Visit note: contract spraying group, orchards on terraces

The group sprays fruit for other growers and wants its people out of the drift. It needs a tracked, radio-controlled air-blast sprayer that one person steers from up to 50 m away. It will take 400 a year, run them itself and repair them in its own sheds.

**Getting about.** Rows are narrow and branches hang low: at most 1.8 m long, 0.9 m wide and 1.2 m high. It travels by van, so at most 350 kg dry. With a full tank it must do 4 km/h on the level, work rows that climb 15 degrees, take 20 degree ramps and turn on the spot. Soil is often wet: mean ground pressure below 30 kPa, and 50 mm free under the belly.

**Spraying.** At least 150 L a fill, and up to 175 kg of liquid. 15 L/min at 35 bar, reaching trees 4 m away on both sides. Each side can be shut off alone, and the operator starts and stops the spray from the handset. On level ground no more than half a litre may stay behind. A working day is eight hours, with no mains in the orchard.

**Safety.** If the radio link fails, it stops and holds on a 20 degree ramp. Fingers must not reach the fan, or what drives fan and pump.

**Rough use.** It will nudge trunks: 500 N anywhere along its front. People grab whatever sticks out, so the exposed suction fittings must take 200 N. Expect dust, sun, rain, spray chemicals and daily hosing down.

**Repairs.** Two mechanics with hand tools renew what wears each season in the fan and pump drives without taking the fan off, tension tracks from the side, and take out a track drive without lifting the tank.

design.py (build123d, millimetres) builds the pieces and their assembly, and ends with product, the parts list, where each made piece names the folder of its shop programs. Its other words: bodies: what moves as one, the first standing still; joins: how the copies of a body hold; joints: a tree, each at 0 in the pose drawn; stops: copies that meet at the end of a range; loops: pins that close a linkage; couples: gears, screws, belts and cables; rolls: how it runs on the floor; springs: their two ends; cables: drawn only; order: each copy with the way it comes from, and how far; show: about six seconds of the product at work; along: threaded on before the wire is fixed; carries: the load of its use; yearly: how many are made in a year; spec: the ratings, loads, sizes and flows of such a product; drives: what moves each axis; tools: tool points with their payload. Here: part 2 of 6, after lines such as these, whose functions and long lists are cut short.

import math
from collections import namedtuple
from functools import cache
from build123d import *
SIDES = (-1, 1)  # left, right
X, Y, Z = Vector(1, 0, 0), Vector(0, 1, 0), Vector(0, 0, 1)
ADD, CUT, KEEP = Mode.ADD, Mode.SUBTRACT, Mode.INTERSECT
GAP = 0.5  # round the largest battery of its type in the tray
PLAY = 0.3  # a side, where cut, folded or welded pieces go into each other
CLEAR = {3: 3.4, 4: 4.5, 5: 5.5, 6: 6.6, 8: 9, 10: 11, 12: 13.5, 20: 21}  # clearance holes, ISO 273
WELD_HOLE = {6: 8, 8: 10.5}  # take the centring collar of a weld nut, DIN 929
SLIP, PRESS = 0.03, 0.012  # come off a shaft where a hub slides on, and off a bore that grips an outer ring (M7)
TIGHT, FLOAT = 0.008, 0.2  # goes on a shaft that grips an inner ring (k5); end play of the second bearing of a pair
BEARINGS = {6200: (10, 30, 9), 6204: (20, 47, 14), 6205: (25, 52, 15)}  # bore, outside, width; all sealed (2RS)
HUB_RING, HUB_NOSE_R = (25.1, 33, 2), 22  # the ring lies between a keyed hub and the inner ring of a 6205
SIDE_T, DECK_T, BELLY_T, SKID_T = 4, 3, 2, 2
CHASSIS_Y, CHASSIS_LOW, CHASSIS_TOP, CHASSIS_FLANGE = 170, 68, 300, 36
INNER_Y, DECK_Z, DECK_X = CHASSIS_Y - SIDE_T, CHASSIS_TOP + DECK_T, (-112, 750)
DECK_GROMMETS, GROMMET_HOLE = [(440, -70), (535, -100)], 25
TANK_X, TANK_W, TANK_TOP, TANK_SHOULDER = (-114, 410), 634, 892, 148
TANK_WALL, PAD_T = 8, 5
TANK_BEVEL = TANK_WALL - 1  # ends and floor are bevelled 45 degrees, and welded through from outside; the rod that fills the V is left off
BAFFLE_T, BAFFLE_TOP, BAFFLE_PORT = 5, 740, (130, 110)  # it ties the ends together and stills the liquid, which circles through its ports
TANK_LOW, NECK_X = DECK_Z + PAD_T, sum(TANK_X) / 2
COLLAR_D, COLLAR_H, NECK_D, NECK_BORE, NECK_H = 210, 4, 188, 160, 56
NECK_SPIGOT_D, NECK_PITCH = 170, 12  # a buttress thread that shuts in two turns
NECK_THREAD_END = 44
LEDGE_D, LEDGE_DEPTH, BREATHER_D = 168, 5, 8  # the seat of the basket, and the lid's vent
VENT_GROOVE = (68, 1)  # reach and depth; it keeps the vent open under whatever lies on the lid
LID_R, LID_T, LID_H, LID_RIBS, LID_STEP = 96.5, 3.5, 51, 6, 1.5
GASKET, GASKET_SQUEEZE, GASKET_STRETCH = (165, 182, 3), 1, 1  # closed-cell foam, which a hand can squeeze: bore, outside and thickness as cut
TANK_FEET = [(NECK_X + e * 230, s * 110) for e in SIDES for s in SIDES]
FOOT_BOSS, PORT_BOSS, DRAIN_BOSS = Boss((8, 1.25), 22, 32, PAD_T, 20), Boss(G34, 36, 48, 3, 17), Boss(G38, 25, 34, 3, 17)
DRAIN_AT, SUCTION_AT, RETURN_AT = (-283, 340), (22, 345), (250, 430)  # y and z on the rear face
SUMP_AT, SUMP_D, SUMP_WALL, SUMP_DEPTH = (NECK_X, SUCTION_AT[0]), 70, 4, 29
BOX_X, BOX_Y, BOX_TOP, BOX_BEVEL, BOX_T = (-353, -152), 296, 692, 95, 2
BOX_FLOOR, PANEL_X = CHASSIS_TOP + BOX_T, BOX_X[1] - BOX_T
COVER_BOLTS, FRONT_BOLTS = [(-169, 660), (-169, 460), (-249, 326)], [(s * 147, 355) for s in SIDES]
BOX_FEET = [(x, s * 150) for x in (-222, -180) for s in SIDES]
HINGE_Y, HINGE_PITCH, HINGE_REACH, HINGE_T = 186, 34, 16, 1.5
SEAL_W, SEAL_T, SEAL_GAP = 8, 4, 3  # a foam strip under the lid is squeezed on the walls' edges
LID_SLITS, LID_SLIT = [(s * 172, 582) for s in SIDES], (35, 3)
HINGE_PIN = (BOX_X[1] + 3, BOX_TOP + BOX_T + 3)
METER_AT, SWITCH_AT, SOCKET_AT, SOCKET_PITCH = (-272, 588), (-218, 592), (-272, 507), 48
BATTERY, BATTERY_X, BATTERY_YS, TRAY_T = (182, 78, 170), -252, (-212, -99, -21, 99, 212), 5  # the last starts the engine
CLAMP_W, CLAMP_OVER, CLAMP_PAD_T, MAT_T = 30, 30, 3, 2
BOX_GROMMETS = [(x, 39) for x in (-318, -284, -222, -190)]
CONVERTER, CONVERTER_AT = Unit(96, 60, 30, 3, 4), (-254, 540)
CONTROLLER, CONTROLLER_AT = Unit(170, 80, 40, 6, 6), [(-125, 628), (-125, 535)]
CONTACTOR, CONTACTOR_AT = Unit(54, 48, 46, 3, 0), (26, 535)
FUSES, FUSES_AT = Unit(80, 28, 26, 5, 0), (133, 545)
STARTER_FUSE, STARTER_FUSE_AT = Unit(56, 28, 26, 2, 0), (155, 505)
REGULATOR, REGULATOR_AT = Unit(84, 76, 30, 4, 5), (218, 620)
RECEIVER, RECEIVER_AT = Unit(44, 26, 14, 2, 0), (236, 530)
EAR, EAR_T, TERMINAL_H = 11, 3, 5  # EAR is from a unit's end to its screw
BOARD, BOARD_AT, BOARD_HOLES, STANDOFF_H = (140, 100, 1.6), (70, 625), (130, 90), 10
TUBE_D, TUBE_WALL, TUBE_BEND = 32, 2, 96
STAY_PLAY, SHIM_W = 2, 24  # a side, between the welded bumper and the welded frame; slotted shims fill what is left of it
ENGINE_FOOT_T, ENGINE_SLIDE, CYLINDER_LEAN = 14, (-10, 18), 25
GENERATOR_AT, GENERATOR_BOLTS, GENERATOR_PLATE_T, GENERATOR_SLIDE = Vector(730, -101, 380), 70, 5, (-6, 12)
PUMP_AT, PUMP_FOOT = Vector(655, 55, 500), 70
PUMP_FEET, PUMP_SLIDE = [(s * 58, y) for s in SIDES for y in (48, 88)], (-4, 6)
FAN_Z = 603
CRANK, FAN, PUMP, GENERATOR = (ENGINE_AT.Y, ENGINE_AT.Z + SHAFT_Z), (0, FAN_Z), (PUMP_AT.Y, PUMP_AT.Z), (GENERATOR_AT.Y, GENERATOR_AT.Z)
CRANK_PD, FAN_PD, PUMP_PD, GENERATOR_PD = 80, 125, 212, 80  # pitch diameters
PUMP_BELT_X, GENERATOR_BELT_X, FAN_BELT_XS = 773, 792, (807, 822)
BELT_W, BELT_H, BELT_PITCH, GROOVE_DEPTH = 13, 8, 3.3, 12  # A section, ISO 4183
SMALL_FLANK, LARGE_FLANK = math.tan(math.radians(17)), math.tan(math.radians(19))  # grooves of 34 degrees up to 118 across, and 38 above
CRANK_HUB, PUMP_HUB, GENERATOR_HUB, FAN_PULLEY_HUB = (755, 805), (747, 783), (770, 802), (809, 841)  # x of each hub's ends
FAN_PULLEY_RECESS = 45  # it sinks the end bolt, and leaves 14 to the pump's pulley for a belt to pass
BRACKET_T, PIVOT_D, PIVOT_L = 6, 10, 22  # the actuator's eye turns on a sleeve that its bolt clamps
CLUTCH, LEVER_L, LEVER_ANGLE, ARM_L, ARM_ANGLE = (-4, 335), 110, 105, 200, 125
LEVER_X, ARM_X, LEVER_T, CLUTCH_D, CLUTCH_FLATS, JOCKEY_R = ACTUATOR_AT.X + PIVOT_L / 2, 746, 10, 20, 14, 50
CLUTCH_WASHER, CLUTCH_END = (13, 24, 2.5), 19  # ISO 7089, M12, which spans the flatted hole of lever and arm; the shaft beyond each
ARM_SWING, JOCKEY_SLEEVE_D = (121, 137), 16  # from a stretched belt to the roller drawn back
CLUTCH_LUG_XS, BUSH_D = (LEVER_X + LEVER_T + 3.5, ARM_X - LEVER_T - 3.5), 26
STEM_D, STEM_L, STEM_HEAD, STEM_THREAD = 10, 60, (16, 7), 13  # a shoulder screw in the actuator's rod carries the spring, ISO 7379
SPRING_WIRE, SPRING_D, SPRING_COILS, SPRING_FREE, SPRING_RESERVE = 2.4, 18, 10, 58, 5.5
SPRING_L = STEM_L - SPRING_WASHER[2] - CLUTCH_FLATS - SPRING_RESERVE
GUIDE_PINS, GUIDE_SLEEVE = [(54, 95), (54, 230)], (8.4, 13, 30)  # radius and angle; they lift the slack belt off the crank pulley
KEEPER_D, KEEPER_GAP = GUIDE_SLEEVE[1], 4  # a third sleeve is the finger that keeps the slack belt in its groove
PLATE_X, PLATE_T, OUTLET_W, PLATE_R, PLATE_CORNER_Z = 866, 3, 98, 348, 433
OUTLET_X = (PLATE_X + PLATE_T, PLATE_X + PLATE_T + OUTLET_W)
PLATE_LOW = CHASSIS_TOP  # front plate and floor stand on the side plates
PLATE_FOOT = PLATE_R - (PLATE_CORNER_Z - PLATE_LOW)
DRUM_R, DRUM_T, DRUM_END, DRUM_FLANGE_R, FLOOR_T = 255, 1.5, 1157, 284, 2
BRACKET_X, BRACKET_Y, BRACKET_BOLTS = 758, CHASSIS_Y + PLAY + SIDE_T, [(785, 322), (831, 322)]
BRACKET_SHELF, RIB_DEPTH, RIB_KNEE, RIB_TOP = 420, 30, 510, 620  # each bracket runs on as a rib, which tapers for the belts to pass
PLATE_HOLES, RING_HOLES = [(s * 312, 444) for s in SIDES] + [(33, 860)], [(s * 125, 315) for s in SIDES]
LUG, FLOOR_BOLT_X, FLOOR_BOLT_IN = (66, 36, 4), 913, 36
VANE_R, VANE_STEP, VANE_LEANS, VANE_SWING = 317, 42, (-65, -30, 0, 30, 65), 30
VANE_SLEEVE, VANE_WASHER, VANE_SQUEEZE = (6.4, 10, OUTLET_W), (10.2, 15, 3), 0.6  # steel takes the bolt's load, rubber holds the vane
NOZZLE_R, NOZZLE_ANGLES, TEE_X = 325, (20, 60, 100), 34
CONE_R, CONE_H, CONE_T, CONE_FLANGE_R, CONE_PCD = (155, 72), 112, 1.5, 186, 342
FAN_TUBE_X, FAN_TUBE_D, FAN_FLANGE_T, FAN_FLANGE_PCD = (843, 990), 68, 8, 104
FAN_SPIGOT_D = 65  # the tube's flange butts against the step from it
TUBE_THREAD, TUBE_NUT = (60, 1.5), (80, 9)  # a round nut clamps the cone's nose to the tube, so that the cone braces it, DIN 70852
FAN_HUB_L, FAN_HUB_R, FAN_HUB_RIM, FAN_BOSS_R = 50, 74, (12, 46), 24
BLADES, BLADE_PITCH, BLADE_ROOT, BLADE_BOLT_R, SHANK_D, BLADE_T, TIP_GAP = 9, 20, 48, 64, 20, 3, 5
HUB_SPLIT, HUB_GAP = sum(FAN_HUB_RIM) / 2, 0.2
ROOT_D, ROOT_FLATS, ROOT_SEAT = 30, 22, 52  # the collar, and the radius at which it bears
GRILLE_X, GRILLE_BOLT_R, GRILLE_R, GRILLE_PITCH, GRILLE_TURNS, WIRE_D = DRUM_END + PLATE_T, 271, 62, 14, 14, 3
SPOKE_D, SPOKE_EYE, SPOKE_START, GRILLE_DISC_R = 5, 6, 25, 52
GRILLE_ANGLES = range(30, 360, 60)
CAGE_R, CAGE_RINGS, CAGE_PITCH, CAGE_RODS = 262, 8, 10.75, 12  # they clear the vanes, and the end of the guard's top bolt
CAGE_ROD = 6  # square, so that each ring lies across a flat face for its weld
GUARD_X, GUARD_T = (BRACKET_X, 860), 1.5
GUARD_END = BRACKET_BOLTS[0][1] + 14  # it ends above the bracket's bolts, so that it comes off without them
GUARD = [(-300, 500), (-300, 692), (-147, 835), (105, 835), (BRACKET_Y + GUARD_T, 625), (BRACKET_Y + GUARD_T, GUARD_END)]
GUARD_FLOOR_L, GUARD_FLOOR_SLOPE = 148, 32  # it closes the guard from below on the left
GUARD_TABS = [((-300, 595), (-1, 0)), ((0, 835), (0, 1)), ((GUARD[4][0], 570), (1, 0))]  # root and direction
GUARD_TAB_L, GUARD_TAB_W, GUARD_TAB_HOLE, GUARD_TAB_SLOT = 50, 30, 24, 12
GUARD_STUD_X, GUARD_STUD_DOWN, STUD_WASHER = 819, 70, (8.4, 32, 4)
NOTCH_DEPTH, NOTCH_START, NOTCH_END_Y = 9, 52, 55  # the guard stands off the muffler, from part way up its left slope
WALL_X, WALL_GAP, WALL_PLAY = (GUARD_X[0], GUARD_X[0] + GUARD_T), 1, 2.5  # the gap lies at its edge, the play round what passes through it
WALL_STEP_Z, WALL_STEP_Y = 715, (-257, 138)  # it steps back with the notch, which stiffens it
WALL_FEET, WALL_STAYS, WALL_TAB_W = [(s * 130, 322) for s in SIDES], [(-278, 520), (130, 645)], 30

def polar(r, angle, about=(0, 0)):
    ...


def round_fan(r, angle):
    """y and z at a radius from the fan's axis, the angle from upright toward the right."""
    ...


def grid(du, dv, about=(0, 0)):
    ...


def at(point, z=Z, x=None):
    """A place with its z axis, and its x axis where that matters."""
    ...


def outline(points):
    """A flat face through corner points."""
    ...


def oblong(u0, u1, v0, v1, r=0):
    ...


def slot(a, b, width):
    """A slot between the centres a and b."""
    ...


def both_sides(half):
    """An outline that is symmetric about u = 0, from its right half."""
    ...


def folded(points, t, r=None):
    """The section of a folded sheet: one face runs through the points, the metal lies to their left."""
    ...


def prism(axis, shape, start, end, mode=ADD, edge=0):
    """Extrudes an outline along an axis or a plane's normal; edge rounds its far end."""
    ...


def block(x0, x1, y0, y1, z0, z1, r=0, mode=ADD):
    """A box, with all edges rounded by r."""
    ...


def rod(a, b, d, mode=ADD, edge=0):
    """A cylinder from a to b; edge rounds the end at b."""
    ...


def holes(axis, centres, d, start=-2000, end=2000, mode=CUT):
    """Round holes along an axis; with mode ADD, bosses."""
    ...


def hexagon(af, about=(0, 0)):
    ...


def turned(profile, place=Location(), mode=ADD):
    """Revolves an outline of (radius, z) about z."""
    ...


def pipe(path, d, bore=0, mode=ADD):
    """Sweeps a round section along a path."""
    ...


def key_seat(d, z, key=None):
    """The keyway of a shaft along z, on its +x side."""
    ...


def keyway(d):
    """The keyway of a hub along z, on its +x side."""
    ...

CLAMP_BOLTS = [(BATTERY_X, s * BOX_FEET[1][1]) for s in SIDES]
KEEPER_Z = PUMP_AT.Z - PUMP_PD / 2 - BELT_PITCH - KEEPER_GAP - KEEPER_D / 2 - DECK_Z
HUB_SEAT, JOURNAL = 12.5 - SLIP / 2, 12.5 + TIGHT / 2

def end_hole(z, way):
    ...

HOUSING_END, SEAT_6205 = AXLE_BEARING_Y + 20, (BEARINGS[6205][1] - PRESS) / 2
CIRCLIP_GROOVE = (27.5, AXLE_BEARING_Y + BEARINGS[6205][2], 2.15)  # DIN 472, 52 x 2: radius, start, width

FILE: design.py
# Tank

TANK_INNER_Y, TANK_INNER_X = TANK_W / 2 - TANK_WALL, (TANK_X[0] + TANK_WALL, TANK_X[1] - TANK_WALL)
TANK_END = both_sides([(TANK_INNER_Y, TANK_LOW), (TANK_INNER_Y, TANK_TOP - TANK_WALL, TANK_SHOULDER - TANK_WALL)])
TANK_FLOOR = oblong(*TANK_INNER_X, -TANK_INNER_Y, TANK_INNER_Y)


def make_tank():
    """The wrapper: sides and top in one sheet."""
    half = TANK_W / 2
    with BuildPart() as tank:
        prism("x", folded([(half, TANK_LOW), (half, TANK_TOP), (-half, TANK_TOP), (-half, TANK_LOW)], TANK_WALL, TANK_SHOULDER - TANK_WALL), *TANK_X)
        holes("z", [(NECK_X, 0)], NECK_SPIGOT_D + 2 * PLAY)
    return tank.part


def make_tank_front():
    with BuildPart() as end:
        prism("x", TANK_END, TANK_X[0], TANK_INNER_X[0])
        chamfer(end.faces().sort_by(Axis.X)[0].edges().sort_by(Axis.Z)[1:], TANK_BEVEL)
    return end.part


def make_tank_rear():
    with BuildPart() as end:
        prism("x", TANK_END, TANK_INNER_X[1], TANK_X[1])
        chamfer(end.faces().sort_by(Axis.X)[-1].edges().sort_by(Axis.Z)[1:], TANK_BEVEL)
        holes("x", [SUCTION_AT, RETURN_AT], PORT_BOSS.hole)
        holes("x", [DRAIN_AT], DRAIN_BOSS.hole)
    return end.part


def make_tank_floor():
    with BuildPart() as floor:
        prism("z", TANK_FLOOR, TANK_LOW, TANK_LOW + TANK_WALL)
        chamfer(floor.faces().sort_by(Axis.Z)[0].edges(), TANK_BEVEL)
        holes("z", TANK_FEET, FOOT_BOSS.hole)
        holes("z", [SUMP_AT], SUMP_D)
    return floor.part


def make_tank_baffle():
    (front, rear), low, (length, height) = TANK_INNER_X, TANK_LOW + TANK_WALL, BAFFLE_PORT
    with BuildPart() as baffle:
        prism("y", [(front, BAFFLE_TOP), (front, low + height), (front + length, low + height, 60), (front + length, low), (rear - length, low),
                    (rear - length, low + height, 60), (rear, low + height), (rear, BAFFLE_TOP)], -BAFFLE_T / 2, BAFFLE_T / 2)
    return baffle.part


def make_filler_neck():
    """Its spigot finds the tank's mouth, and its flange is welded on all round."""
    bore, spigot, r, ledge = NECK_BORE / 2, NECK_SPIGOT_D / 2, NECK_D / 2, NECK_H - LEDGE_DEPTH
    with BuildPart() as neck:
        turned([(bore, -TANK_WALL, -1), (spigot, -TANK_WALL, -1), (spigot, 0), (COLLAR_D / 2, 0), (COLLAR_D / 2, COLLAR_H, 2), (r, COLLAR_H),
                (r, NECK_THREAD_END), (r - 2.5, NECK_THREAD_END + 1.5), (r - 2.5, NECK_H, -0.5), (LEDGE_D / 2, NECK_H, -0.5), (LEDGE_D / 2, ledge),
                (bore, ledge, -0.5)])
    return neck.part


PAD_OUTLINE, PAD_HOLES, PAD_HOLE = oblong(DECK_X[0] + 2, TANK_X[1] - 1, -45, 45, 8), [(x, 0) for x, y in TANK_FEET if y > 0], FOOT_BOSS.flange + 1


def make_tank_pad():
    with BuildPart() as pad:
        prism("z", PAD_OUTLINE, 0, PAD_T)
        holes("z", PAD_HOLES, PAD_HOLE)
    return pad.part


def make_lid_gasket():
    with BuildPart() as gasket:
        turned(oblong(GASKET[0] / 2, GASKET[1] / 2, 0, GASKET[2]))
    return gasket.part


LID_LOW, LID_LEAN, LID_THREAD_END, LID_CORE_R = LID_T - LID_H, 0.9, -8, NECK_D / 2 - 1.6


def make_tank_lid():
    r, seat = LID_R, (GASKET[0] + GASKET_STRETCH) / 2  # the gasket is stretched over its seat
    with BuildPart() as rib:
        loft([outline(oblong(r - 1, r + 6.5, -2.3, 2.3)).moved(Pos(0, 0, LID_LOW)),
              outline(oblong(r - 1, r + 5.5, -1.9, 1.9)).moved(Pos(0, 0, -13)),
              outline(oblong(r - 1, r - 0.5, -1.7, 1.7)).moved(Pos(0, 0, -2))], ruled=True)
    with BuildPart() as lid:
        turned([(0, LID_T), (r - 10, LID_T, 1), (r - 9, LID_T - LID_STEP, 1), (r, LID_T - LID_STEP, 4), (r + LID_LEAN, LID_LOW + 7),
                (r + 2, LID_LOW + 6), (r + 2.2, LID_LOW), (0, LID_LOW)])
        with PolarLocations(0, LID_RIBS, 14):
            add(rib.part)
        turned([(0, 0), (seat - 2.4, 0, 1), (seat - 2.1, -LID_STEP - 3), (seat, -LID_STEP - 3, -0.5), (seat, -LID_STEP), (LID_CORE_R, -LID_STEP, 1),
                (LID_CORE_R, LID_THREAD_END), (NECK_D / 2, LID_THREAD_END), (NECK_D / 2, LID_LOW + 6), (NECK_D / 2 + 1, LID_LOW), (0, LID_LOW)],
               mode=CUT)
        holes("z", [(0, 0)], BREATHER_D)
        prism("z", slot((0, -VENT_GROOVE[0]), (0, VENT_GROOVE[0]), BREATHER_D), LID_T - VENT_GROOVE[1], LID_T, CUT)
    return lid.part


# Control box

def ears(size, centre):
    return [(centre[0] + s * (size.length / 2 + EAR), centre[1]) for s in SIDES]


PANEL_UNITS = [(CONTROLLER, p) for p in CONTROLLER_AT] + [(CONTACTOR, CONTACTOR_AT), (FUSES, FUSES_AT), (REGULATOR, REGULATOR_AT),
                                                          (RECEIVER, RECEIVER_AT), (STARTER_FUSE, STARTER_FUSE_AT)]
PANEL_HOLES = [p for size, centre in PANEL_UNITS for p in ears(size, centre)]
HINGE_YS = [s * HINGE_Y + t * HINGE_PITCH / 2 for s in SIDES for t in SIDES]
SOCKET_HOLES = [(SOCKET_AT[0] + s * SOCKET_PITCH / 2, SOCKET_AT[1]) for s in SIDES]
CLINCH_NUTS = {4: (5.4, 7.9), 5: (6.4, 8.7)}  # hole, body
WALL_TOP = BOX_TOP - SEAL_GAP
AERIAL_AT, AERIAL_TIP = (268, 673), (BOX_Y + 10, BOX_TOP + 40)  # the receiver's wire leaves the back wall, and its end stands above the lid


def make_box_back():
    """Floor and back wall in one, with flanges for the cover."""
    front, rear, side, bend = BOX_X[0] + BOX_T, BOX_X[1], BOX_Y - BOX_T - PLAY, 2 * BOX_T
    with BuildPart() as back:
        prism("y", folded([(front + 2 * bend, CHASSIS_TOP), (rear, CHASSIS_TOP), (rear, WALL_TOP)], BOX_T), -side + bend + 2, side - bend - 2)
        for y, z in FRONT_BOLTS:  # tabs, between which the batteries slide in
            prism("y", folded([(front, z + 13), (front, CHASSIS_TOP), (front + 3 * bend, CHASSIS_TOP)], BOX_T), math.copysign(139, y),
                  math.copysign(172, y))
        prism("z", folded([(rear - 31, -side), (rear, -side), (rear, side), (rear - 31, side)], BOX_T), CHASSIS_TOP + 12, WALL_TOP)
        prism("x", folded([(-side, CHASSIS_TOP + 42), (-side, CHASSIS_TOP), (side, CHASSIS_TOP), (side, CHASSIS_TOP + 42)], BOX_T),
              front + 12, rear - 36)
        holes("y", COVER_BOLTS, WELD_HOLE[8])
        holes("x", FRONT_BOLTS, WELD_HOLE[6], front, front + BOX_T)
        holes("z", BOX_FEET + CLAMP_BOLTS, CLEAR[8])
        holes("z", BOX_GROMMETS, GROMMET_HOLE)
        holes("x", PANEL_HOLES, CLINCH_NUTS[5][0], PANEL_X, rear)
        holes("x", grid(*BOARD_HOLES, BOARD_AT), 4.2, PANEL_X, rear)  # for clinch standoffs
        holes("x", [AERIAL_AT], 12, PANEL_X, rear)
        holes("x", [(y, HINGE_PIN[1] - HINGE_REACH) for y in HINGE_YS], CLINCH_NUTS[4][0], PANEL_X, rear)
    return back.part


def make_box_cover():
    (front, rear), low = BOX_X, CHASSIS_TOP + 5
    with BuildPart() as cover:
        prism("z", folded([(rear, BOX_Y), (front, BOX_Y), (front, -BOX_Y), (rear, -BOX_Y)], BOX_T), low, WALL_TOP)
        prism("y", [(front, low), (rear, low), (rear, WALL_TOP), (front + BOX_BEVEL + 2 - SEAL_GAP, WALL_TOP), (front + 5, BOX_TOP - BOX_BEVEL + 3),
                    (front + 5, BOX_TOP - BOX_BEVEL - 4), (front, BOX_TOP - BOX_BEVEL - 4)], -BOX_Y, BOX_Y, KEEP)
        holes("y", COVER_BOLTS, CLEAR[8])
        holes("x", FRONT_BOLTS, CLEAR[6])
        holes("y", [METER_AT], 40, -BOX_Y, 0)
        holes("y", [SWITCH_AT], 22.5, -BOX_Y, 0)  # IEC 60947-5-1, 22 mm
        prism("y", oblong(SOCKET_AT[0] - 14, SOCKET_AT[0] + 14, SOCKET_AT[1] - 10.5, SOCKET_AT[1] + 10.5, 2), -BOX_Y, 0, CUT)
        holes("y", SOCKET_HOLES, CLEAR[4], -BOX_Y, 0)
        holes("y", ears(CONVERTER, CONVERTER_AT), CLEAR[5], 0, BOX_Y)
    return cover.part


LID_FRONT, LID_Y, LID_NOTCH_X = BOX_X[0] - BOX_T - 1, BOX_Y + 1, BOX_X[1] - 0.5


def make_box_lid():
    """It overhangs the walls all round; only the hinges notch its rear edge."""
    front, rear, top = LID_FRONT, HINGE_PIN[0], BOX_TOP + BOX_T
    with BuildPart() as lid:
        prism("y", folded([(rear, top), (front + BOX_BEVEL, top), (front, top - BOX_BEVEL), (front, top - BOX_BEVEL - 26)], BOX_T), -LID_Y, LID_Y)
        prism("z", [(rear, -LID_Y, 3), (rear, LID_Y, 3), (front, LID_Y), (front, -LID_Y)], 0, top, KEEP)
        for s in SIDES:
            block(LID_NOTCH_X, rear, s * HINGE_Y - 27, s * HINGE_Y + 27, BOX_TOP, top, mode=CUT)
        for y, z in LID_SLITS:
            prism("x", oblong(y - LID_SLIT[0] / 2, y + LID_SLIT[0] / 2, z - LID_SLIT[1] / 2, z + LID_SLIT[1] / 2), front, front + BOX_T, CUT)
        holes("z", [(HINGE_PIN[0] - HINGE_REACH, y) for y in HINGE_YS], CLEAR[4])
    return lid.part


def make_box_seal():
    """It lies under the lid's rear edge and both its sides."""
    knee = (LID_FRONT + BOX_BEVEL + BOX_T * math.tan(math.pi / 8), BOX_TOP)
    with BuildPart() as seal:
        for s in SIDES:
            prism("y", folded([(LID_NOTCH_X, BOX_TOP), knee, polar(124, 225, knee)], SEAL_T), s * (LID_Y - SEAL_W), s * LID_Y)
        block(LID_NOTCH_X - SEAL_W, LID_NOTCH_X, -LID_Y, LID_Y, BOX_TOP - SEAL_T, BOX_TOP)
    return seal.part


def make_battery_tray():
    """Lies on the box's floor, with four windows for the five batteries."""
    length, width = BATTERY[0] / 2 + GAP, BATTERY[1] / 2 + GAP
    with BuildPart() as tray:
        prism("z", oblong(BATTERY_X - length - 3, BATTERY_X + length + 3, BATTERY_YS[0] - width - 8, BATTERY_YS[-1] + width + 8, 6), 0, TRAY_T)
        for first, last in ((0, 0), (1, 2), (3, 3), (4, 4)):
            prism("z", oblong(BATTERY_X - length, BATTERY_X + length, BATTERY_YS[first] - width, BATTERY_YS[last] + width, 3), 0, TRAY_T, CUT)
        prism("z", slot(BOX_GROMMETS[0], BOX_GROMMETS[-1], GROMMET_HOLE + 7), 0, TRAY_T, CUT)
        holes("z", BOX_FEET + CLAMP_BOLTS, CLEAR[8])
    return tray.part


CLAMP_PAD, CLAMP_HOLES = oblong(-CLAMP_W / 2, CLAMP_W / 2, BATTERY_YS[0] - CLAMP_OVER, BATTERY_YS[-1] + CLAMP_OVER,
                                4), [(0, y) for _, y in CLAMP_BOLTS]


def make_battery_clamp():
    half = CLAMP_W / 2
    with BuildPart() as clamp:
        prism("y", folded([(-half, 16), (-half, 0), (half, 0), (half, 16)], BOX_T), BATTERY_YS[0] - CLAMP_OVER, BATTERY_YS[-1] + CLAMP_OVER)
        holes("z", CLAMP_HOLES, CLEAR[8])
    return clamp.part


MAT = oblong(-BATTERY[0] / 2, BATTERY[0] / 2, -BATTERY[1] / 2, BATTERY[1] / 2, 4)


def make_battery_mat():
    with BuildPart() as mat:
        prism("z", MAT, 0, MAT_T)
    return mat.part


def make_clamp_pad():
    with BuildPart() as pad:
        prism("z", CLAMP_PAD, 0, CLAMP_PAD_T)
        holes("z", CLAMP_HOLES, CLEAR[8])
    return pad.part


def make_control_board():
    with BuildPart() as board:
        with BuildSketch():
            Rectangle(*BOARD[:2])
        extrude(amount=BOARD[2])
        holes("z", grid(*BOARD_HOLES), 3.2)
    return board.part


# Belt drive and clutch: pulleys turn about z, and their z is the machine's x

def groove(pitch_d, z):
    top, bottom = pitch_d / 2 + BELT_PITCH, BELT_W / 2 - GROOVE_DEPTH * (SMALL_FLANK if pitch_d <= 118 else LARGE_FLANK)
    return [(top, z - BELT_W / 2), (top - GROOVE_DEPTH, z - bottom), (top - GROOVE_DEPTH, z + bottom), (top, z + BELT_W / 2)]


def pulley_profile(pitch_d, belts, hub, hub_r, bore, recess=19):
    """The rim reaches 10 beyond the outer grooves; the hub stands out on the side of the bearing, and may be sunk on the other."""
    top, r = pitch_d / 2 + BELT_PITCH, bore / 2

    def face(rim, end, way):
        if way * end > way * rim:
            return [(r, end, -0.5), (hub_r, end, -0.5), (hub_r, rim), (top, rim, -0.5)]
        return [(r, end, -0.5), *[(recess, end), (recess, rim, -0.5)] * (end != rim), (top, rim, -0.5)]
    return face(min(belts) - 10, hub[0], -1) + face(max(belts) + 10, hub[1], 1)[::-1]


CRANK_BELTS, CRANK_HUB_R = (PUMP_BELT_X, GENERATOR_BELT_X, *FAN_BELT_XS), 20
CRANK_PULLEY = pulley_profile(CRANK_PD, CRANK_BELTS, CRANK_HUB, CRANK_HUB_R, 20)
FAN_PULLEY = pulley_profile(FAN_PD, FAN_BELT_XS, FAN_PULLEY_HUB, HUB_NOSE_R, 25, FAN_PULLEY_RECESS)
GENERATOR_PULLEY = pulley_profile(GENERATOR_PD, [GENERATOR_BELT_X], GENERATOR_HUB, 18, 20)
PUMP_RIM, PUMP_HUB_R = PUMP_PD / 2 + BELT_PITCH, 21
PUMP_PULLEY = [(10, PUMP_HUB[0], -0.5), (PUMP_HUB_R, PUMP_HUB[0]), (PUMP_HUB_R + 1, PUMP_BELT_X - 4, 5), (PUMP_RIM - 19, PUMP_BELT_X - 4, 3),
               (PUMP_RIM - 18.5, PUMP_BELT_X - 10), (PUMP_RIM, PUMP_BELT_X - 10),
               (PUMP_RIM, PUMP_BELT_X + 10), (PUMP_RIM - 18.5, PUMP_BELT_X + 10), (PUMP_RIM - 19, PUMP_BELT_X + 4, 3),
               (PUMP_HUB_R + 0.5, PUMP_BELT_X + 4, 3), (PUMP_HUB_R, PUMP_HUB[1]), (10, PUMP_HUB[1], -0.5)]


def pulley(profile, pitch_d, belts, bore):
    with BuildPart() as wheel:
        turned(profile)
        for z in belts:
            turned(groove(pitch_d, z), mode=CUT)
        keyway(bore)
    return wheel.part


def make_crank_pulley():
    return pulley(CRANK_PULLEY, CRANK_PD, CRANK_BELTS, 20)


def make_fan_pulley():
    return pulley(FAN_PULLEY, FAN_PD, FAN_BELT_XS, 25)


def make_generator_pulley():
    return pulley(GENERATOR_PULLEY, GENERATOR_PD, [GENERATOR_BELT_X], 20)


def make_pump_pulley():
    return pulley(PUMP_PULLEY, PUMP_PD, [PUMP_BELT_X], 20)


CLUTCH_R = CLUTCH_D / 2  # bright bar, h9
CLUTCH_NECKS = (LEVER_X + 1, ARM_X + LEVER_T - 1)  # where the M12 ends begin
CLUTCH_ENDS = (LEVER_X - CLUTCH_END, ARM_X + LEVER_T + CLUTCH_END)
CLUTCH_SHAFT = [(0, CLUTCH_ENDS[0]), (6, CLUTCH_ENDS[0], -1.2), (6, CLUTCH_NECKS[0]), (CLUTCH_R, CLUTCH_NECKS[0], -0.5),
                (CLUTCH_R, CLUTCH_NECKS[1], -0.5), (6, CLUTCH_NECKS[1]), (6, CLUTCH_ENDS[1], -1.2), (0, CLUTCH_ENDS[1])]

CLUTCH_FLAT_SPANS, CLUTCH_RELIEF_R = ((CLUTCH_NECKS[0], LEVER_X + LEVER_T), (ARM_X, CLUTCH_NECKS[1])), 4.7
CLUTCH_RELIEFS = [(CLUTCH_NECKS[0] - 3, CLUTCH_NECKS[0]), (CLUTCH_NECKS[1], CLUTCH_NECKS[1] + 3)]


def make_clutch_shaft():
    with BuildPart() as shaft:
        turned(CLUTCH_SHAFT)
        for z0, z1 in CLUTCH_RELIEFS:
            turned(oblong(CLUTCH_RELIEF_R, 6.5, z0, z1), mode=CUT)
        for z0, z1 in CLUTCH_FLAT_SPANS:  # two flats for each lever
            for s in SIDES:
                block(s * CLUTCH_FLATS / 2, s * CLUTCH_D, -CLUTCH_D, CLUTCH_D, z0, z1, mode=CUT)
    return shaft.part


def clutch_lever(length, angle, hole):
    with BuildPart() as lever:
        with BuildSketch():
            with Locations(Rot(0, 0, angle)):
                add(outline([(-19, -19.5, 18), (length + 13, -12.5, 12), (length + 13, 12.5, 12), (-19, 19.5, 18)]))
            with Locations(polar(length, angle)):
                Circle(hole / 2, mode=CUT)
            with BuildSketch(mode=CUT):
                Circle((CLUTCH_D + PLAY) / 2)
                Rectangle(CLUTCH_FLATS + PLAY, 2 * CLUTCH_D, mode=KEEP)
        extrude(amount=LEVER_T)
    return lever.part


def make_clutch_lever():
    return clutch_lever(LEVER_L, LEVER_ANGLE, PIVOT_D)


def make_clutch_arm():
    return clutch_lever(ARM_L, ARM_ANGLE, 10)


SWIVEL_SHOULDER = LEVER_T + PLAY  # from the lever's front; the nut seats on it, and leaves the swivel free
SWIVEL_RELIEF, SWIVEL_RELIEF_R, SWIVEL_END = (SWIVEL_SHOULDER, SWIVEL_SHOULDER + 2), 3.1, SWIVEL_SHOULDER + 14
SWIVEL = [(0, -PIVOT_L), (CLUTCH_R, -PIVOT_L, -0.5), (CLUTCH_R, 0, -0.5), (PIVOT_D / 2 - SLIP, 0), (PIVOT_D / 2 - SLIP, SWIVEL_SHOULDER, -0.3),
          (4, SWIVEL_SHOULDER), (4, SWIVEL_END, -0.8), (0, SWIVEL_END)]
SWIVEL_HOLE = STEM_D + 0.2


def make_swivel():
    """It turns in the clutch lever; the spring's stem slides through its head."""
    with BuildPart() as swivel:
        turned(SWIVEL)
        turned(oblong(SWIVEL_RELIEF_R, 4.5, *SWIVEL_RELIEF), mode=CUT)
        for s in SIDES:
            block(s * CLUTCH_FLATS / 2, s * CLUTCH_D, -CLUTCH_D, CLUTCH_D, -PIVOT_L, 0, mode=CUT)
        holes("x", [(0, -PIVOT_L / 2)], SWIVEL_HOLE)
    return swivel.part


def make_clutch_spring():
    with BuildPart() as spring:
        turned(oblong(SPRING_D / 2 - SPRING_WIRE, SPRING_D / 2, 0, SPRING_L))
    return spring.part


JOCKEY_SEAT, JOCKEY_WEB = (BEARINGS[6200][1] - PRESS) / 2, BEARINGS[6200][2]  # for a 6200, in the plane of the belt
JOCKEY_BEARING_X, JOCKEY_RIM_R, JOCKEY_OVER = PUMP_BELT_X - JOCKEY_WEB / 2, JOCKEY_R - 5, 5
JOCKEY_ROLLER = [(13, -2), (JOCKEY_RIM_R, -2), (JOCKEY_RIM_R, -JOCKEY_OVER, -0.5), (JOCKEY_R, -JOCKEY_OVER, -0.7),
                 (JOCKEY_R, JOCKEY_WEB + JOCKEY_OVER, -0.7), (JOCKEY_RIM_R, JOCKEY_WEB + JOCKEY_OVER, -0.5), (JOCKEY_RIM_R, JOCKEY_WEB),
                 (JOCKEY_SEAT, JOCKEY_WEB, -0.5), (JOCKEY_SEAT, 0), (13, 0)]


def make_jockey_roller():
    with BuildPart() as roller:
        turned(JOCKEY_ROLLER)
    return roller.part


# Fan

VANE_PIVOTS = [round_fan(VANE_R, k * VANE_STEP) for k in range(-2, 3)]
NOZZLES = [s * a for s in SIDES for a in NOZZLE_ANGLES]
CONE_HOLES = [round_fan(CONE_PCD / 2, 45 * (k + 0.5)) for k in range(8)]
TUBE_HOLES = [round_fan(FAN_FLANGE_PCD / 2, a) for a in range(45, 360, 90)]
GUARD_HOLES = [(y + GUARD_TAB_HOLE * u, z + GUARD_TAB_HOLE * v) for (y, z), (u, v) in GUARD_TABS]
OUTLET_OUTLINE = both_sides([(PLATE_FOOT, PLATE_LOW), (PLATE_R, PLATE_CORNER_Z), (PLATE_R, FAN_Z + PLATE_R, PLATE_R)])


def make_front_plate():
    with BuildPart() as plate:
        prism("x", OUTLET_OUTLINE, PLATE_X, OUTLET_X[0])
        holes("x", [FAN], FAN_TUBE_D + 1)
        holes("x", TUBE_HOLES, CLEAR[8])
        holes("x", GUARD_HOLES, WELD_HOLE[8])
        holes("x", CONE_HOLES, WELD_HOLE[6])
        holes("x", VANE_PIVOTS + PLATE_HOLES, CLEAR[6])
    return plate.part


def make_ring_plate():
    with BuildPart() as plate:
        prism("x", OUTLET_OUTLINE, OUTLET_X[1], OUTLET_X[1] + PLATE_T)
        holes("x", [FAN], 2 * DRUM_R)
        holes("x", VANE_PIVOTS + RING_HOLES, CLEAR[6])
        holes("x", [round_fan(NOZZLE_R, a) for a in NOZZLES], 13.5)  # for G1/4
    return plate.part


def floor_bolt_place(side):
    """On the underside of the floor's slope, z pointing out."""
    down = FLOOR_BOLT_IN / math.sqrt(2)
    return at((FLOOR_BOLT_X, side * (PLATE_R - down), PLATE_CORNER_Z - down), (0, side, -1), X)


def make_outlet_floor():
    with BuildPart() as floor:
        prism("x", folded([(-PLATE_R, PLATE_CORNER_Z), (-PLATE_FOOT, PLATE_LOW), (PLATE_FOOT, PLATE_LOW), (PLATE_R, PLATE_CORNER_Z)], FLOOR_T),
              *OUTLET_X)
        with Locations(*[floor_bolt_place(s) for s in SIDES]):
            Cylinder(CLEAR[8] / 2, 10, mode=CUT)
    return floor.part


def make_plate_lug():
    """Stands on the front plate at x = 0, and takes a bolt of the floor or the guard."""
    length, width, t = LUG
    with BuildPart() as lug:
        prism("z", [(0, -width / 2), (length, -width / 2, 10), (length, width / 2, 10), (0, width / 2)], -t, 0)
        holes("z", [(FLOOR_BOLT_X - OUTLET_X[0], 0)], WELD_HOLE[8])
    return lug.part


def make_fan_bracket():
    low, rib = PLATE_LOW - 4, PLATE_X - RIB_DEPTH
    with BuildPart() as bracket:
        prism("y", [(BRACKET_X, low, 5), (PLATE_X, low), (PLATE_X, RIB_TOP), (PLATE_X - RIB_DEPTH / 2, RIB_TOP, 5), (rib, RIB_KNEE, 20),
                    (rib, BRACKET_SHELF + 46, 20), (rib - 46, BRACKET_SHELF, 20), (BRACKET_X, BRACKET_SHELF, 3)], -SIDE_T / 2, SIDE_T / 2)
        holes("y", BRACKET_BOLTS, CLEAR[8])
    return bracket.part


def make_guard_floor():
    with BuildPart() as floor:
        prism("z", [(0, 0), (PLATE_X - BRACKET_X, 0), (PLATE_X - BRACKET_X, GUARD_FLOOR_L), (0, GUARD_FLOOR_L, 5)], 0, GUARD_T)
    return floor.part


DRUM_L = DRUM_END - OUTLET_X[1] - PLATE_T


def make_drum():
    with BuildPart() as drum:
        turned(oblong(DRUM_R, DRUM_R + DRUM_T, 0, DRUM_L))
    return drum.part


def make_drum_flange():
    with BuildPart() as flange:
        with BuildSketch():
            Circle(DRUM_FLANGE_R)
            Circle(DRUM_R, mode=CUT)
        extrude(amount=PLATE_T)
        holes("z", [polar(GRILLE_BOLT_R, 90 - a) for a in GRILLE_ANGLES], CLEAR[6])
    return flange.part


CONE_MANDREL = [(TUBE_THREAD[0] / 2 + 0.5, CONE_H), (CONE_R[1], CONE_H), (CONE_R[0], 0), (CONE_FLANGE_R, 0)]  # its inside
CONE_BEND = 8


def make_air_cone():
    with BuildPart() as cone:
        turned(folded(CONE_MANDREL, CONE_T, CONE_BEND))
        holes("z", [(y, z - FAN_Z) for y, z in CONE_HOLES], CLEAR[6])
    return cone.part


FAN_SEATS = (FAN_TUBE_X[0] + BEARINGS[6205][2], FAN_TUBE_X[1] - BEARINGS[6205][2])  # shoulders of two 6205
CONE_NOSE_X = OUTLET_X[0] + CONE_H
TUBE_RELIEF, TUBE_RELIEF_R = (CONE_NOSE_X, CONE_NOSE_X + 3), 28.8
FAN_TUBE = [(SEAT_6205, FAN_TUBE_X[0], -0.7), (FAN_SPIGOT_D / 2, FAN_TUBE_X[0], -1), (FAN_SPIGOT_D / 2, PLATE_X), (FAN_TUBE_D / 2, PLATE_X),
            (FAN_TUBE_D / 2, CONE_NOSE_X), (TUBE_THREAD[0] / 2, CONE_NOSE_X), (TUBE_THREAD[0] / 2, FAN_TUBE_X[1], -1),
            (SEAT_6205, FAN_TUBE_X[1], -0.7),
            (SEAT_6205, FAN_SEATS[1]), (22, FAN_SEATS[1]), (22, FAN_SEATS[0] + FLOAT), (SEAT_6205, FAN_SEATS[0] + FLOAT)]
FAN_SHAFT_ENDS = (FAN_PULLEY_HUB[0] + 1, FAN_TUBE_X[1] + FAN_HUB_L - 1)
FAN_KEYS = (sum(FAN_PULLEY_HUB) / 2, FAN_TUBE_X[1] + FAN_HUB_L / 2)
FAN_SHAFT = [(0, FAN_SHAFT_ENDS[0]), (HUB_SEAT, FAN_SHAFT_ENDS[0], -1), (HUB_SEAT, FAN_TUBE_X[0]), (JOURNAL, FAN_TUBE_X[0] + 1),
             (JOURNAL, FAN_SEATS[0]), (16, FAN_SEATS[0], -0.5),
             (16, FAN_SEATS[1], -0.5), (JOURNAL, FAN_SEATS[1]), (JOURNAL, FAN_TUBE_X[1] - 1), (HUB_SEAT, FAN_TUBE_X[1]),
             (HUB_SEAT, FAN_SHAFT_ENDS[1], -1), (0, FAN_SHAFT_ENDS[1])]
HUB_FACES = (HUB_SPLIT - HUB_GAP / 2, HUB_SPLIT + HUB_GAP / 2)
FAN_HUB = [(12.5, HUB_RING[2], -0.5), (FAN_BOSS_R, HUB_RING[2], -1), (FAN_BOSS_R, FAN_HUB_RIM[0]), (FAN_HUB_R, FAN_HUB_RIM[0], -2),
           (FAN_HUB_R, HUB_FACES[0], -0.5), (FAN_BOSS_R - SLIP, HUB_FACES[0]), (FAN_BOSS_R - SLIP, FAN_HUB_L, -1), (12.5, FAN_HUB_L, -0.5)]
HUB_CAP = [(FAN_BOSS_R, HUB_FACES[1], -0.5), (FAN_HUB_R, HUB_FACES[1], -0.5), (FAN_HUB_R, FAN_HUB_RIM[1], -2), (FAN_BOSS_R, FAN_HUB_RIM[1], -0.5)]
BLADE_ANGLES = [k * 360 / BLADES for k in range(BLADES)]
BLADE_BOLTS = [polar(BLADE_BOLT_R, a + 180 / BLADES) for a in BLADE_ANGLES]
ROOT_POCKET = [(*polar(ROOT_SEAT / math.cos(math.pi / BLADES), a + 180 / BLADES), 9) for a in BLADE_ANGLES]  # a flat wall for each collar
ISLAND_R = FAN_BOSS_R + 1


def make_bearing_tube():
    """The seat beside the flange is bored to size after welding."""
    with BuildPart() as tube:
        turned(FAN_TUBE)
        turned(oblong(TUBE_RELIEF_R, TUBE_THREAD[0] / 2 + 1, *TUBE_RELIEF), mode=CUT)
    return tube.part


def make_tube_flange():
    with BuildPart() as flange:
        with BuildSketch():
            Circle(FAN_FLANGE_PCD / 2 + 14)
            Circle(FAN_SPIGOT_D / 2 + PLAY, mode=CUT)
        extrude(amount=FAN_FLANGE_T)
        holes("z", [(y, z - FAN_Z) for y, z in TUBE_HOLES], 8)
    return flange.part


def make_fan_shaft():
    with BuildPart() as shaft:
        turned(FAN_SHAFT)
        for z, way in zip(FAN_SHAFT_ENDS, (1, -1)):
            end_hole(z, way)
        for z in FAN_KEYS:
            key_seat(25, z)
    return shaft.part


def blade_seats(island=0):
    """What hub and cap both get: the pocket for the collars, the seats of the shanks, and the bolt holes between them."""
    with BuildSketch(Plane.XY.offset(HUB_SPLIT), mode=Mode.PRIVATE) as pocket:
        add(outline(ROOT_POCKET))
        if island:
            Circle(island, mode=CUT)
    extrude(pocket.sketch, amount=ROOT_FLATS / 2, both=True, mode=CUT)
    for a in BLADE_ANGLES:
        rod((*polar(BLADE_ROOT, a), HUB_SPLIT), (*polar(FAN_HUB_R + 1, a), HUB_SPLIT), SHANK_D, CUT)
    holes("z", BLADE_BOLTS, CLEAR[6])


def make_fan_hub():
    """It is balanced with its cap and blades, to G 6.3."""
    with BuildPart() as hub:
        turned(FAN_HUB)
        blade_seats(ISLAND_R)
        keyway(25)
    return hub.part


def make_hub_cap():
    with BuildPart() as cap:
        turned(HUB_CAP)
        blade_seats()
    return cap.part


def blade_camber(lift, back=None):
    """The blade's mid line in (y, z), lifted; it closes along the same line at another height, or far above."""
    def line(z):
        return [Edge.make_three_point_arc((-70, z + 14), (-41, z + 3.45), (-12, z)), Edge.make_line((-12, z), (12, z)),
                Edge.make_three_point_arc((12, z), (41, z + 3.45), (70, z + 14))]
    other = line(back) if back is not None else [Edge.make_line((-70, 60), (70, 60))]
    top = 60 if back is None else back + 14
    return Face(Wire(line(lift) + other + [Edge.make_line((s * 70, lift + 14), (s * 70, top)) for s in SIDES]))


BLADE_CORE = [(0, BLADE_ROOT), (6.8, BLADE_ROOT), (6.4, FAN_HUB_R + 4), (1.5, 128), (0, 128)]


def blade_solid():
    """x is the radius, y the chord; the hollow side faces +z."""
    tip, r = DRUM_R - TIP_GAP, SHANK_D / 2
    with BuildPart() as blade:
        prism("x", blade_camber(-BLADE_T / 2, BLADE_T / 2), FAN_HUB_R, tip)
        prism("z", [(FAN_HUB_R + 6, -24, 8), (165, -56, 90), (tip - 3, -46, 30), (tip - 3, 46, 30), (165, 56, 90), (FAN_HUB_R + 6, 24, 8)], -20, 30,
              KEEP)
        turned([(0, BLADE_ROOT), (r, BLADE_ROOT), (r, FAN_HUB_R), (r + 0.7, FAN_HUB_R + 0.7), (r + 0.7, FAN_HUB_R + 4), (4.3, 128), (2, 131), (0, 131)],
               at((0, 0, 0), X, Z))
        with BuildSketch(Plane.YZ.offset(BLADE_ROOT)):  # the collar
            Circle(ROOT_D / 2)
            Rectangle(2 * ROOT_D, ROOT_FLATS, rotation=-BLADE_PITCH, mode=KEEP)
        extrude(amount=ROOT_SEAT - BLADE_ROOT)
    return blade.part


@cache
def make_fan_blade():
    with BuildPart() as blade:
        add(blade_solid())
        turned(BLADE_CORE, at((0, 0, 0), X, Z), CUT)
    return blade.part


VANE_BOSS, VANE_ENDS = VANE_WASHER[1], (-OUTLET_W / 2, OUTLET_W / 2 - VANE_WASHER[2] + VANE_SQUEEZE)
VANE_INWARD = 50  # from the pivot to its inner edge, which passes the guard's top weld nut
VANE_WAIST, VANE_MOUTH = VANE_SLEEVE[1] / 2 + 0.15, VANE_SLEEVE[1] / 2 + 0.6
VANE_BORE = [(0, VANE_ENDS[0]), (VANE_MOUTH, VANE_ENDS[0]), (VANE_WAIST, 0), (VANE_MOUTH, VANE_ENDS[1]), (0, VANE_ENDS[1])]


def vane_solid():
    """It pivots about y, which runs rearward; x points out of the gap."""
    front, rear = VANE_ENDS[0] + 1, VANE_ENDS[1]
    with BuildPart() as vane:
        prism("z", [(-VANE_INWARD, front, 3), (40, front, 3), (40, -34, 3), (37, -30, 3), (37, -20, 3), (44, -14, 3), (44, 12, 3), (37, 18, 3),
                    (37, 30, 3), (42, 36, 3), (42, rear, 3), (-10, rear, 3), (-30, 20, 20), (-VANE_INWARD, 10, 6)], -1.25, 1.25)
        for y, inner in ((-36, -48), (-12, -48), (12, -28), (36, -12)):
            prism("y", [(inner, -1), (0, -4), (35, -1), (35, 1), (0, 4), (inner, 1)], y - 0.8, y + 0.8)
        holes("y", [(0, 0)], VANE_BOSS, *VANE_ENDS, ADD)
    return vane.part


@cache
def make_vane():
    with BuildPart() as vane:
        add(vane_solid())
        turned(VANE_BORE, at((0, 0, 0), Y, Z), CUT)
    return vane.part


GRILLE_RADII = [GRILLE_R + k * GRILLE_PITCH / 2 for k in range(2 * GRILLE_TURNS + 1)]


def make_grille_wire():
    """One wire, wound outward in half turns."""
    arcs, x = [], GRILLE_R - GRILLE_PITCH / 4
    for k, r in enumerate(GRILLE_RADII):
        way = (-1) ** k
        arcs.append(Edge.make_three_point_arc((x, 0), (x - way * r, way * r), (x - 2 * way * r, 0)))
        x -= 2 * way * r
    with BuildPart() as wire:
        pipe(Wire(arcs), WIRE_D)
    return wire.part


SPOKE_TURN = 250


def make_grille_spoke():
    """It runs out along x to an eye round its bolt."""
    eye = (GRILLE_BOLT_R, 0)
    with BuildPart() as spoke:
        pipe(Wire([Edge.make_line((SPOKE_START, -SPOKE_EYE), (GRILLE_BOLT_R, -SPOKE_EYE)),
                   Edge.make_three_point_arc(*[polar(SPOKE_EYE, a - 90, eye) for a in (0, SPOKE_TURN / 2, SPOKE_TURN)])]), SPOKE_D)
    return spoke.part


def make_grille_disc():
    with BuildPart() as disc:
        with BuildSketch():
            Circle(GRILLE_DISC_R)
        extrude(amount=BOX_T)
    return disc.part


def make_cage_ring():
    with BuildPart() as ring:
        Torus(CAGE_R, WIRE_D / 2)
    return ring.part


def make_cage_rod():
    """It stands on the ring plate's front, and carries the rings on its +x face, whose edges they touch first."""
    with BuildPart() as post:
        block(-CAGE_ROD, -0.02, -CAGE_ROD / 2, CAGE_ROD / 2, -CAGE_RINGS * CAGE_PITCH, 0)
    return post.part


def guard_stud_place():
    """On the outside of the guard's right slope, z pointing out, x forward."""
    a, b = Vector(GUARD_STUD_X + 3, *GUARD[3]), Vector(GUARD_STUD_X + 3, *GUARD[4])
    down = (b - a).normalized()
    return at(a + down * GUARD_STUD_DOWN, X.cross(down), -X)


def make_belt_guard():
    slope = (Vector(*GUARD[2]) - Vector(*GUARD[1])).normalized()
    notch, out, top = Vector(*GUARD[1]) + slope * NOTCH_START, Z.cross(slope) * 10, GUARD[2][1]
    with BuildPart() as guard:
        prism("x", folded(GUARD[::-1], GUARD_T), *GUARD_X)
        prism("x", [(p.X, p.Y) for p in (notch - out, notch + out)] + [(notch.X, top + 10), (NOTCH_END_Y, top + 10), (NOTCH_END_Y, notch.Y)],
              GUARD_X[0], GUARD_X[0] + NOTCH_DEPTH, CUT)
        with BuildPart(mode=Mode.PRIVATE) as tab:
            prism("z", folded([(GUARD_X[1] - 10, -GUARD_T), (PLATE_X, -GUARD_T), (PLATE_X, GUARD_TAB_L)], GUARD_T), -GUARD_TAB_W / 2, GUARD_TAB_W / 2)
            fillet(tab.edges().filter_by(Axis.X).group_by(Axis.Y)[-1], GUARD_TAB_W / 2 - 1)
            prism("x", slot((GUARD_TAB_HOLE, 0), (GUARD_TAB_HOLE + GUARD_TAB_SLOT, 0), CLEAR[8]), PLATE_X - GUARD_T, PLATE_X, CUT)
        add([Plane((0, y, z), X, X.cross(Vector(0, u, v))) * tab.part for (y, z), (u, v) in GUARD_TABS])
        with Locations(guard_stud_place()):
            Cylinder(CLEAR[8] / 2, 10, mode=CUT)
    return guard.part


def make_guard_wall():
    """Its slots follow engine, pump and generator as they tension their belts, and the jockey as it swings; its sole shuts the guard from below."""
    left, left_knee, left_top, right_top, right_knee, _ = [p[:2] for p in folded(GUARD[::-1], GUARD_T + WALL_GAP)[len(GUARD):]]
    (front, rear), foot, shelf, step = WALL_X, INNER_Y - WALL_GAP, BRACKET_SHELF + WALL_GAP, WALL_STEP_Z + NOTCH_DEPTH
    back, top, heel = front + NOTCH_DEPTH, left_top[1], foot - WELD_NUTS[8][1]  # its heels pass the nuts of the fan's brackets
    base = both_sides([(foot, shelf), (foot, GUARD_END), (heel, GUARD_END, 3), (heel, CHASSIS_TOP)])

    def opening(centre, d, across=(0, 0), upward=(0, 0)):
        prism("x", slot(*[(centre[0] + u, centre[1] + v) for u, v in zip(across, upward)], d + 2 * WALL_PLAY), front, rear, CUT)
    with BuildPart() as wall:
        prism("y", folded([(back, top), (back, step), (front, WALL_STEP_Z), (front, CHASSIS_TOP), (GUARD_X[1], CHASSIS_TOP)], GUARD_T),
              left[0], right_knee[0])
        prism("x", [left, left_knee, left_top, right_top, right_knee, (right_knee[0], shelf), *base, (-BRACKET_Y, shelf)], *GUARD_X, KEEP)
        for y, edge in zip(WALL_STEP_Y, (left[0], right_knee[0])):  # square ends for the step's bends
            block(front, back + GUARD_T, y, edge, WALL_STEP_Z - 3, step + 3, mode=CUT)
        opening(CRANK, 2 * CRANK_HUB_R, ENGINE_SLIDE)
        for r, a in GUIDE_PINS:
            opening(polar(r, a, CRANK), GUIDE_SLEEVE[1], ENGINE_SLIDE)
        opening(PUMP, 2 * PUMP_HUB_R + 2, PUMP_SLIDE)
        opening(GENERATOR, 25, upward=GENERATOR_SLIDE)
        prism("x", slot(*[polar(ARM_L, a, CLUTCH) for a in ARM_SWING], JOCKEY_SLEEVE_D + 3 * WALL_PLAY), front, rear, CUT)
        holes("x", [CLUTCH], CLUTCH_WASHER[1] + 2 * WALL_PLAY)
        holes("x", [(PUMP_AT.Y, DECK_Z + KEEPER_Z)], KEEPER_D + 2 * WALL_PLAY)
        holes("x", WALL_FEET + WALL_STAYS, CLEAR[8])  # wide for M6, to take up the welded frame's errors
    return wall.part


def make_guard_stay():
    """About its bolt. It stands on the front plate, and its folded end carries the guard's wall."""
    with BuildPart() as stay:
        prism("y", folded([(WALL_X[1], 12), (WALL_X[1], -20), (PLATE_X, -20)], PLATE_T), -WALL_TAB_W / 2, WALL_TAB_W / 2)
        holes("x", [(0, 0)], WELD_HOLE[6])
    return stay.part


# Standard parts: a screw's origin is under its head, nuts, washers and bearings stand on z = 0

HEX = {4: (7, 2.8, 3.2), 5: (8, 3.5, 4.7), 6: (10, 4, 5.2), 8: (13, 5.3, 6.8), 10: (16, 6.4, 8.4), 12: (18, 7.5, 10.8), 20: (30, 12.5, 18)}  # across flats, head, nut
LOCK_NUTS = {4: 5, 5: 6.2, 6: 7, 8: 9.2, 12: 14.4, 20: 24}  # height with the nylon insert
WELD_NUTS = {6: (11, 5), 8: (14, 6.5)}  # DIN 929: across flats, height
FLANGED = {6: (10, 6.6, 14.2, 6), 8: (13, 8.1, 18, 8)}  # DIN 6921 and 6923: across flats, head, flange, nut
PITCHES = {3: 0.5, 4: 0.7, 5: 0.8, 6: 1, 8: 1.25, 10: 1.5, 12: 1.75, 20: 2.5}
PAN_HEADS = {3: (5.6, 2.4), 4: (8, 3.1), 5: (9.5, 3.7)}


def hex_head(af, height):
    prism("z", hexagon(af), 0, height)
    turned([(0, 0), (0.6 * af, 0), (0.6 * af, height - 0.07 * af), (0.48 * af, height), (0, height)], mode=KEEP)


def shank(d, length):
    turned([(0, 0), (d / 2, 0), (d / 2, -length, -min(0.6, d / 8)), (0, -length)])


@cache
def make_hex_bolt(d, length):
    with BuildPart() as bolt:
        hex_head(*HEX[d][:2])
        shank(d, length)
    return bolt.part


@cache
def make_flange_bolt(d, length):
    af, head, flange, _ = FLANGED[d]
    with BuildPart() as bolt:
        hex_head(af, head)
        turned([(0, 0), (flange / 2, 0), (flange / 2, 1.2), (af / 2 - 0.2, 2.3), (0, 2.3)])
        shank(d, length)
    return bolt.part


@cache
def make_cap_screw(d, length):
    with BuildPart() as screw:
        rod((0, 0, 0), (0, 0, d), 1.5 * d + 1)
        prism("z", hexagon(d - 2), 0.45 * d, d, CUT)
        shank(d, length)
    return screw.part


@cache
def make_pan_screw(d, length):
    head, height = PAN_HEADS[d]
    with BuildPart() as screw:
        turned([(0, 0), (head / 2, 0), (head / 2, height, 0.55 * height), (0, height)])
        for u, v in ((0.5, 0.1), (0.1, 0.5)):
            block(-u * d, u * d, -v * d, v * d, 0.45 * height, height, mode=CUT)
        shank(d, length)
    return screw.part


@cache
def make_nut(d, locking=False):
    af, _, height = HEX[d]
    with BuildPart() as nut:
        hex_head(af, height)
        if locking:
            turned([(0, height), (0.47 * af, height), (0.4 * af, LOCK_NUTS[d]), (0, LOCK_NUTS[d])])
        holes("z", [(0, 0)], d)
    return nut.part


@cache
def make_flange_nut(d):
    af, _, flange, height = FLANGED[d]
    with BuildPart() as nut:
        hex_head(af, height)
        turned([(0, 0), (flange / 2, 0), (flange / 2, 1.2), (af / 2 - 0.2, 2.3), (0, 2.3)])
        holes("z", [(0, 0)], d)
    return nut.part


@cache
def make_weld_nut(d):
    with BuildPart() as nut:
        hex_head(*WELD_NUTS[d])
        rod((0, 0, 0), (0, 0, -0.8), WELD_HOLE[d] - 0.1)  # its centring collar
        holes("z", [(0, 0)], d)
    return nut.part


@cache
def make_clinch_nut(d):
    hole, body = CLINCH_NUTS[d]
    with BuildPart() as nut:
        turned([(d / 2, -0.9), (hole / 2, -0.9), (hole / 2, 0), (body / 2, 0), (body / 2, 2), (d / 2, 2)])
    return nut.part


def make_thin_nut(d):
    with BuildPart() as nut:
        hex_head(HEX[d][0], d / 2)
        holes("z", [(0, 0)], d)
    return nut.part


@cache
def make_ring(bore, outside, width):
    """Washers, sleeves and standoffs."""
    with BuildPart() as ring:
        turned(oblong(bore / 2, outside / 2, 0, width))
    return ring.part


@cache
def make_bearing_ring(size, outer):
    bore, outside, width = [v / k for v, k in zip(BEARINGS[size], (2, 2, 1))]
    race = bore + 0.32 * (outside - bore)
    with BuildPart() as ring:
        turned([(race + 0.3, 0), (outside, 0, 0.6), (outside, width, 0.6), (race + 0.3, width)] if outer else [(bore, 0, 0.6), (race, 0),
                                                                                                               (race, width), (bore, width, 0.6)])
    return ring.part


@cache
def make_key(size):
    width, height, _, _, length = size
    with BuildPart() as key:
        with BuildSketch():
            SlotOverall(length, width)
        extrude(amount=height)
        chamfer([e for f in key.faces().filter_by(Axis.Z) for e in f.edges()], 0.3)
    return key.part


def make_castle_nut():
    with BuildPart() as nut:
        hex_head(HEX[20][0], 16)
        rod((0, 0, 16), (0, 0, 22), 28)
        with Locations((0, 0, 19.2)), PolarLocations(0, 3, angular_range=180):
            Box(40, 4.5, 6, mode=CUT)
        holes("z", [(0, 0)], 20)
    return nut.part


def make_round_nut():
    outside, height = TUBE_NUT
    with BuildPart() as nut:
        turned([(TUBE_THREAD[0] / 2, 0), (outside / 2, 0, -1), (outside / 2, height, -1), (TUBE_THREAD[0] / 2, height)])
        with PolarLocations(outside / 2, 6):
            Box(8, 10, 2 * height, mode=CUT)
    return nut.part


def make_shoulder_screw():
    head, height = STEM_HEAD
    with BuildPart() as screw:
        turned([(0, height), (head / 2, height, -0.6), (head / 2, 0), (STEM_D / 2, 0), (STEM_D / 2, -STEM_L), (4, -STEM_L),
                (4, -STEM_L - STEM_THREAD, -0.6), (0, -STEM_L - STEM_THREAD)])
        prism("z", hexagon(5), height - 4, height, CUT)
    return screw.part


def make_split_pin():
    """Along x, through a castle nut."""
    with BuildPart() as pin:
        rod((-15, 0, 0), (15.5, 0, 0), 3.7)
        with Locations((-18, 0, 0)):
            Torus(2.9, 1.1)
        for s in SIDES:
            prism("z", [(14.6, 0), (15.5, -0.9 * s), (19.5, 7 * s), (18.2, 7.6 * s)], -1.3, 1.3)
    return pin.part


def make_circlip():
    """DIN 472, 52 x 2, as it sits in its groove."""
    r, band, lug, t = CIRCLIP_GROOVE[0], 4.7, 6.7, 2
    with BuildPart() as clip:
        turned(oblong(r - lug, r, 0, t))
        block(-10, 10, 0, 30, 0, t, mode=KEEP)
        turned(oblong(r - band, r, 0, t))
        block(-4, 4, 0, 30, 0, t, mode=CUT)
        holes("z", [(s * 7, 22.5) for s in SIDES], 2.5)
    return clip.part


def make_flanged_bush():
    bore, seat = CLUTCH_D / 2 + 0.03, BUSH_D / 2 + 0.025  # as pressed in, and s7
    with BuildPart() as bush:
        turned([(bore, 0), (16, 0), (16, 3), (seat, 3), (seat, 15, -0.5), (bore, 15)])
    return bush.part


@cache
def make_grommet(hole, panel):
    with BuildPart() as grommet:
        r = hole / 2
        turned([(0.76 * r, 2), (r + 3, 2), (r + 3, 0), (r, 0), (r, -panel), (r + 2, -panel), (r + 0.5, -panel - 2), (0.76 * r, -panel - 2)])
    return grommet.part


@cache
def make_slotted_shim():
    with BuildPart() as shim:
        prism("z", oblong(-SHIM_W / 2, SHIM_W / 2, -SHIM_W / 2, SHIM_W / 2, 2), 0, STAY_PLAY)
        prism("z", slot((0, 0), (-SHIM_W, 0), 8.4), 0, STAY_PLAY, CUT)
    return shim.part


def make_tube_plug():
    # Its three thin ribs are 29 across when free, and fold over in the tube; they are drawn trimmed to its bore
    r = TUBE_D / 2 - TUBE_WALL
    with BuildPart() as plug:
        turned([(0, 3), (TUBE_D / 2, 3, 1.5), (TUBE_D / 2, 0), (r - 2, 0), (r - 2, -12), (r - 3.5, -12), (r - 3.5, 1.5), (0, 1.5)])
        for z in (-4, -7.5, -11):
            turned(oblong(r - 2.5, r + 0.02, z, z + 0.8))
    return plug.part
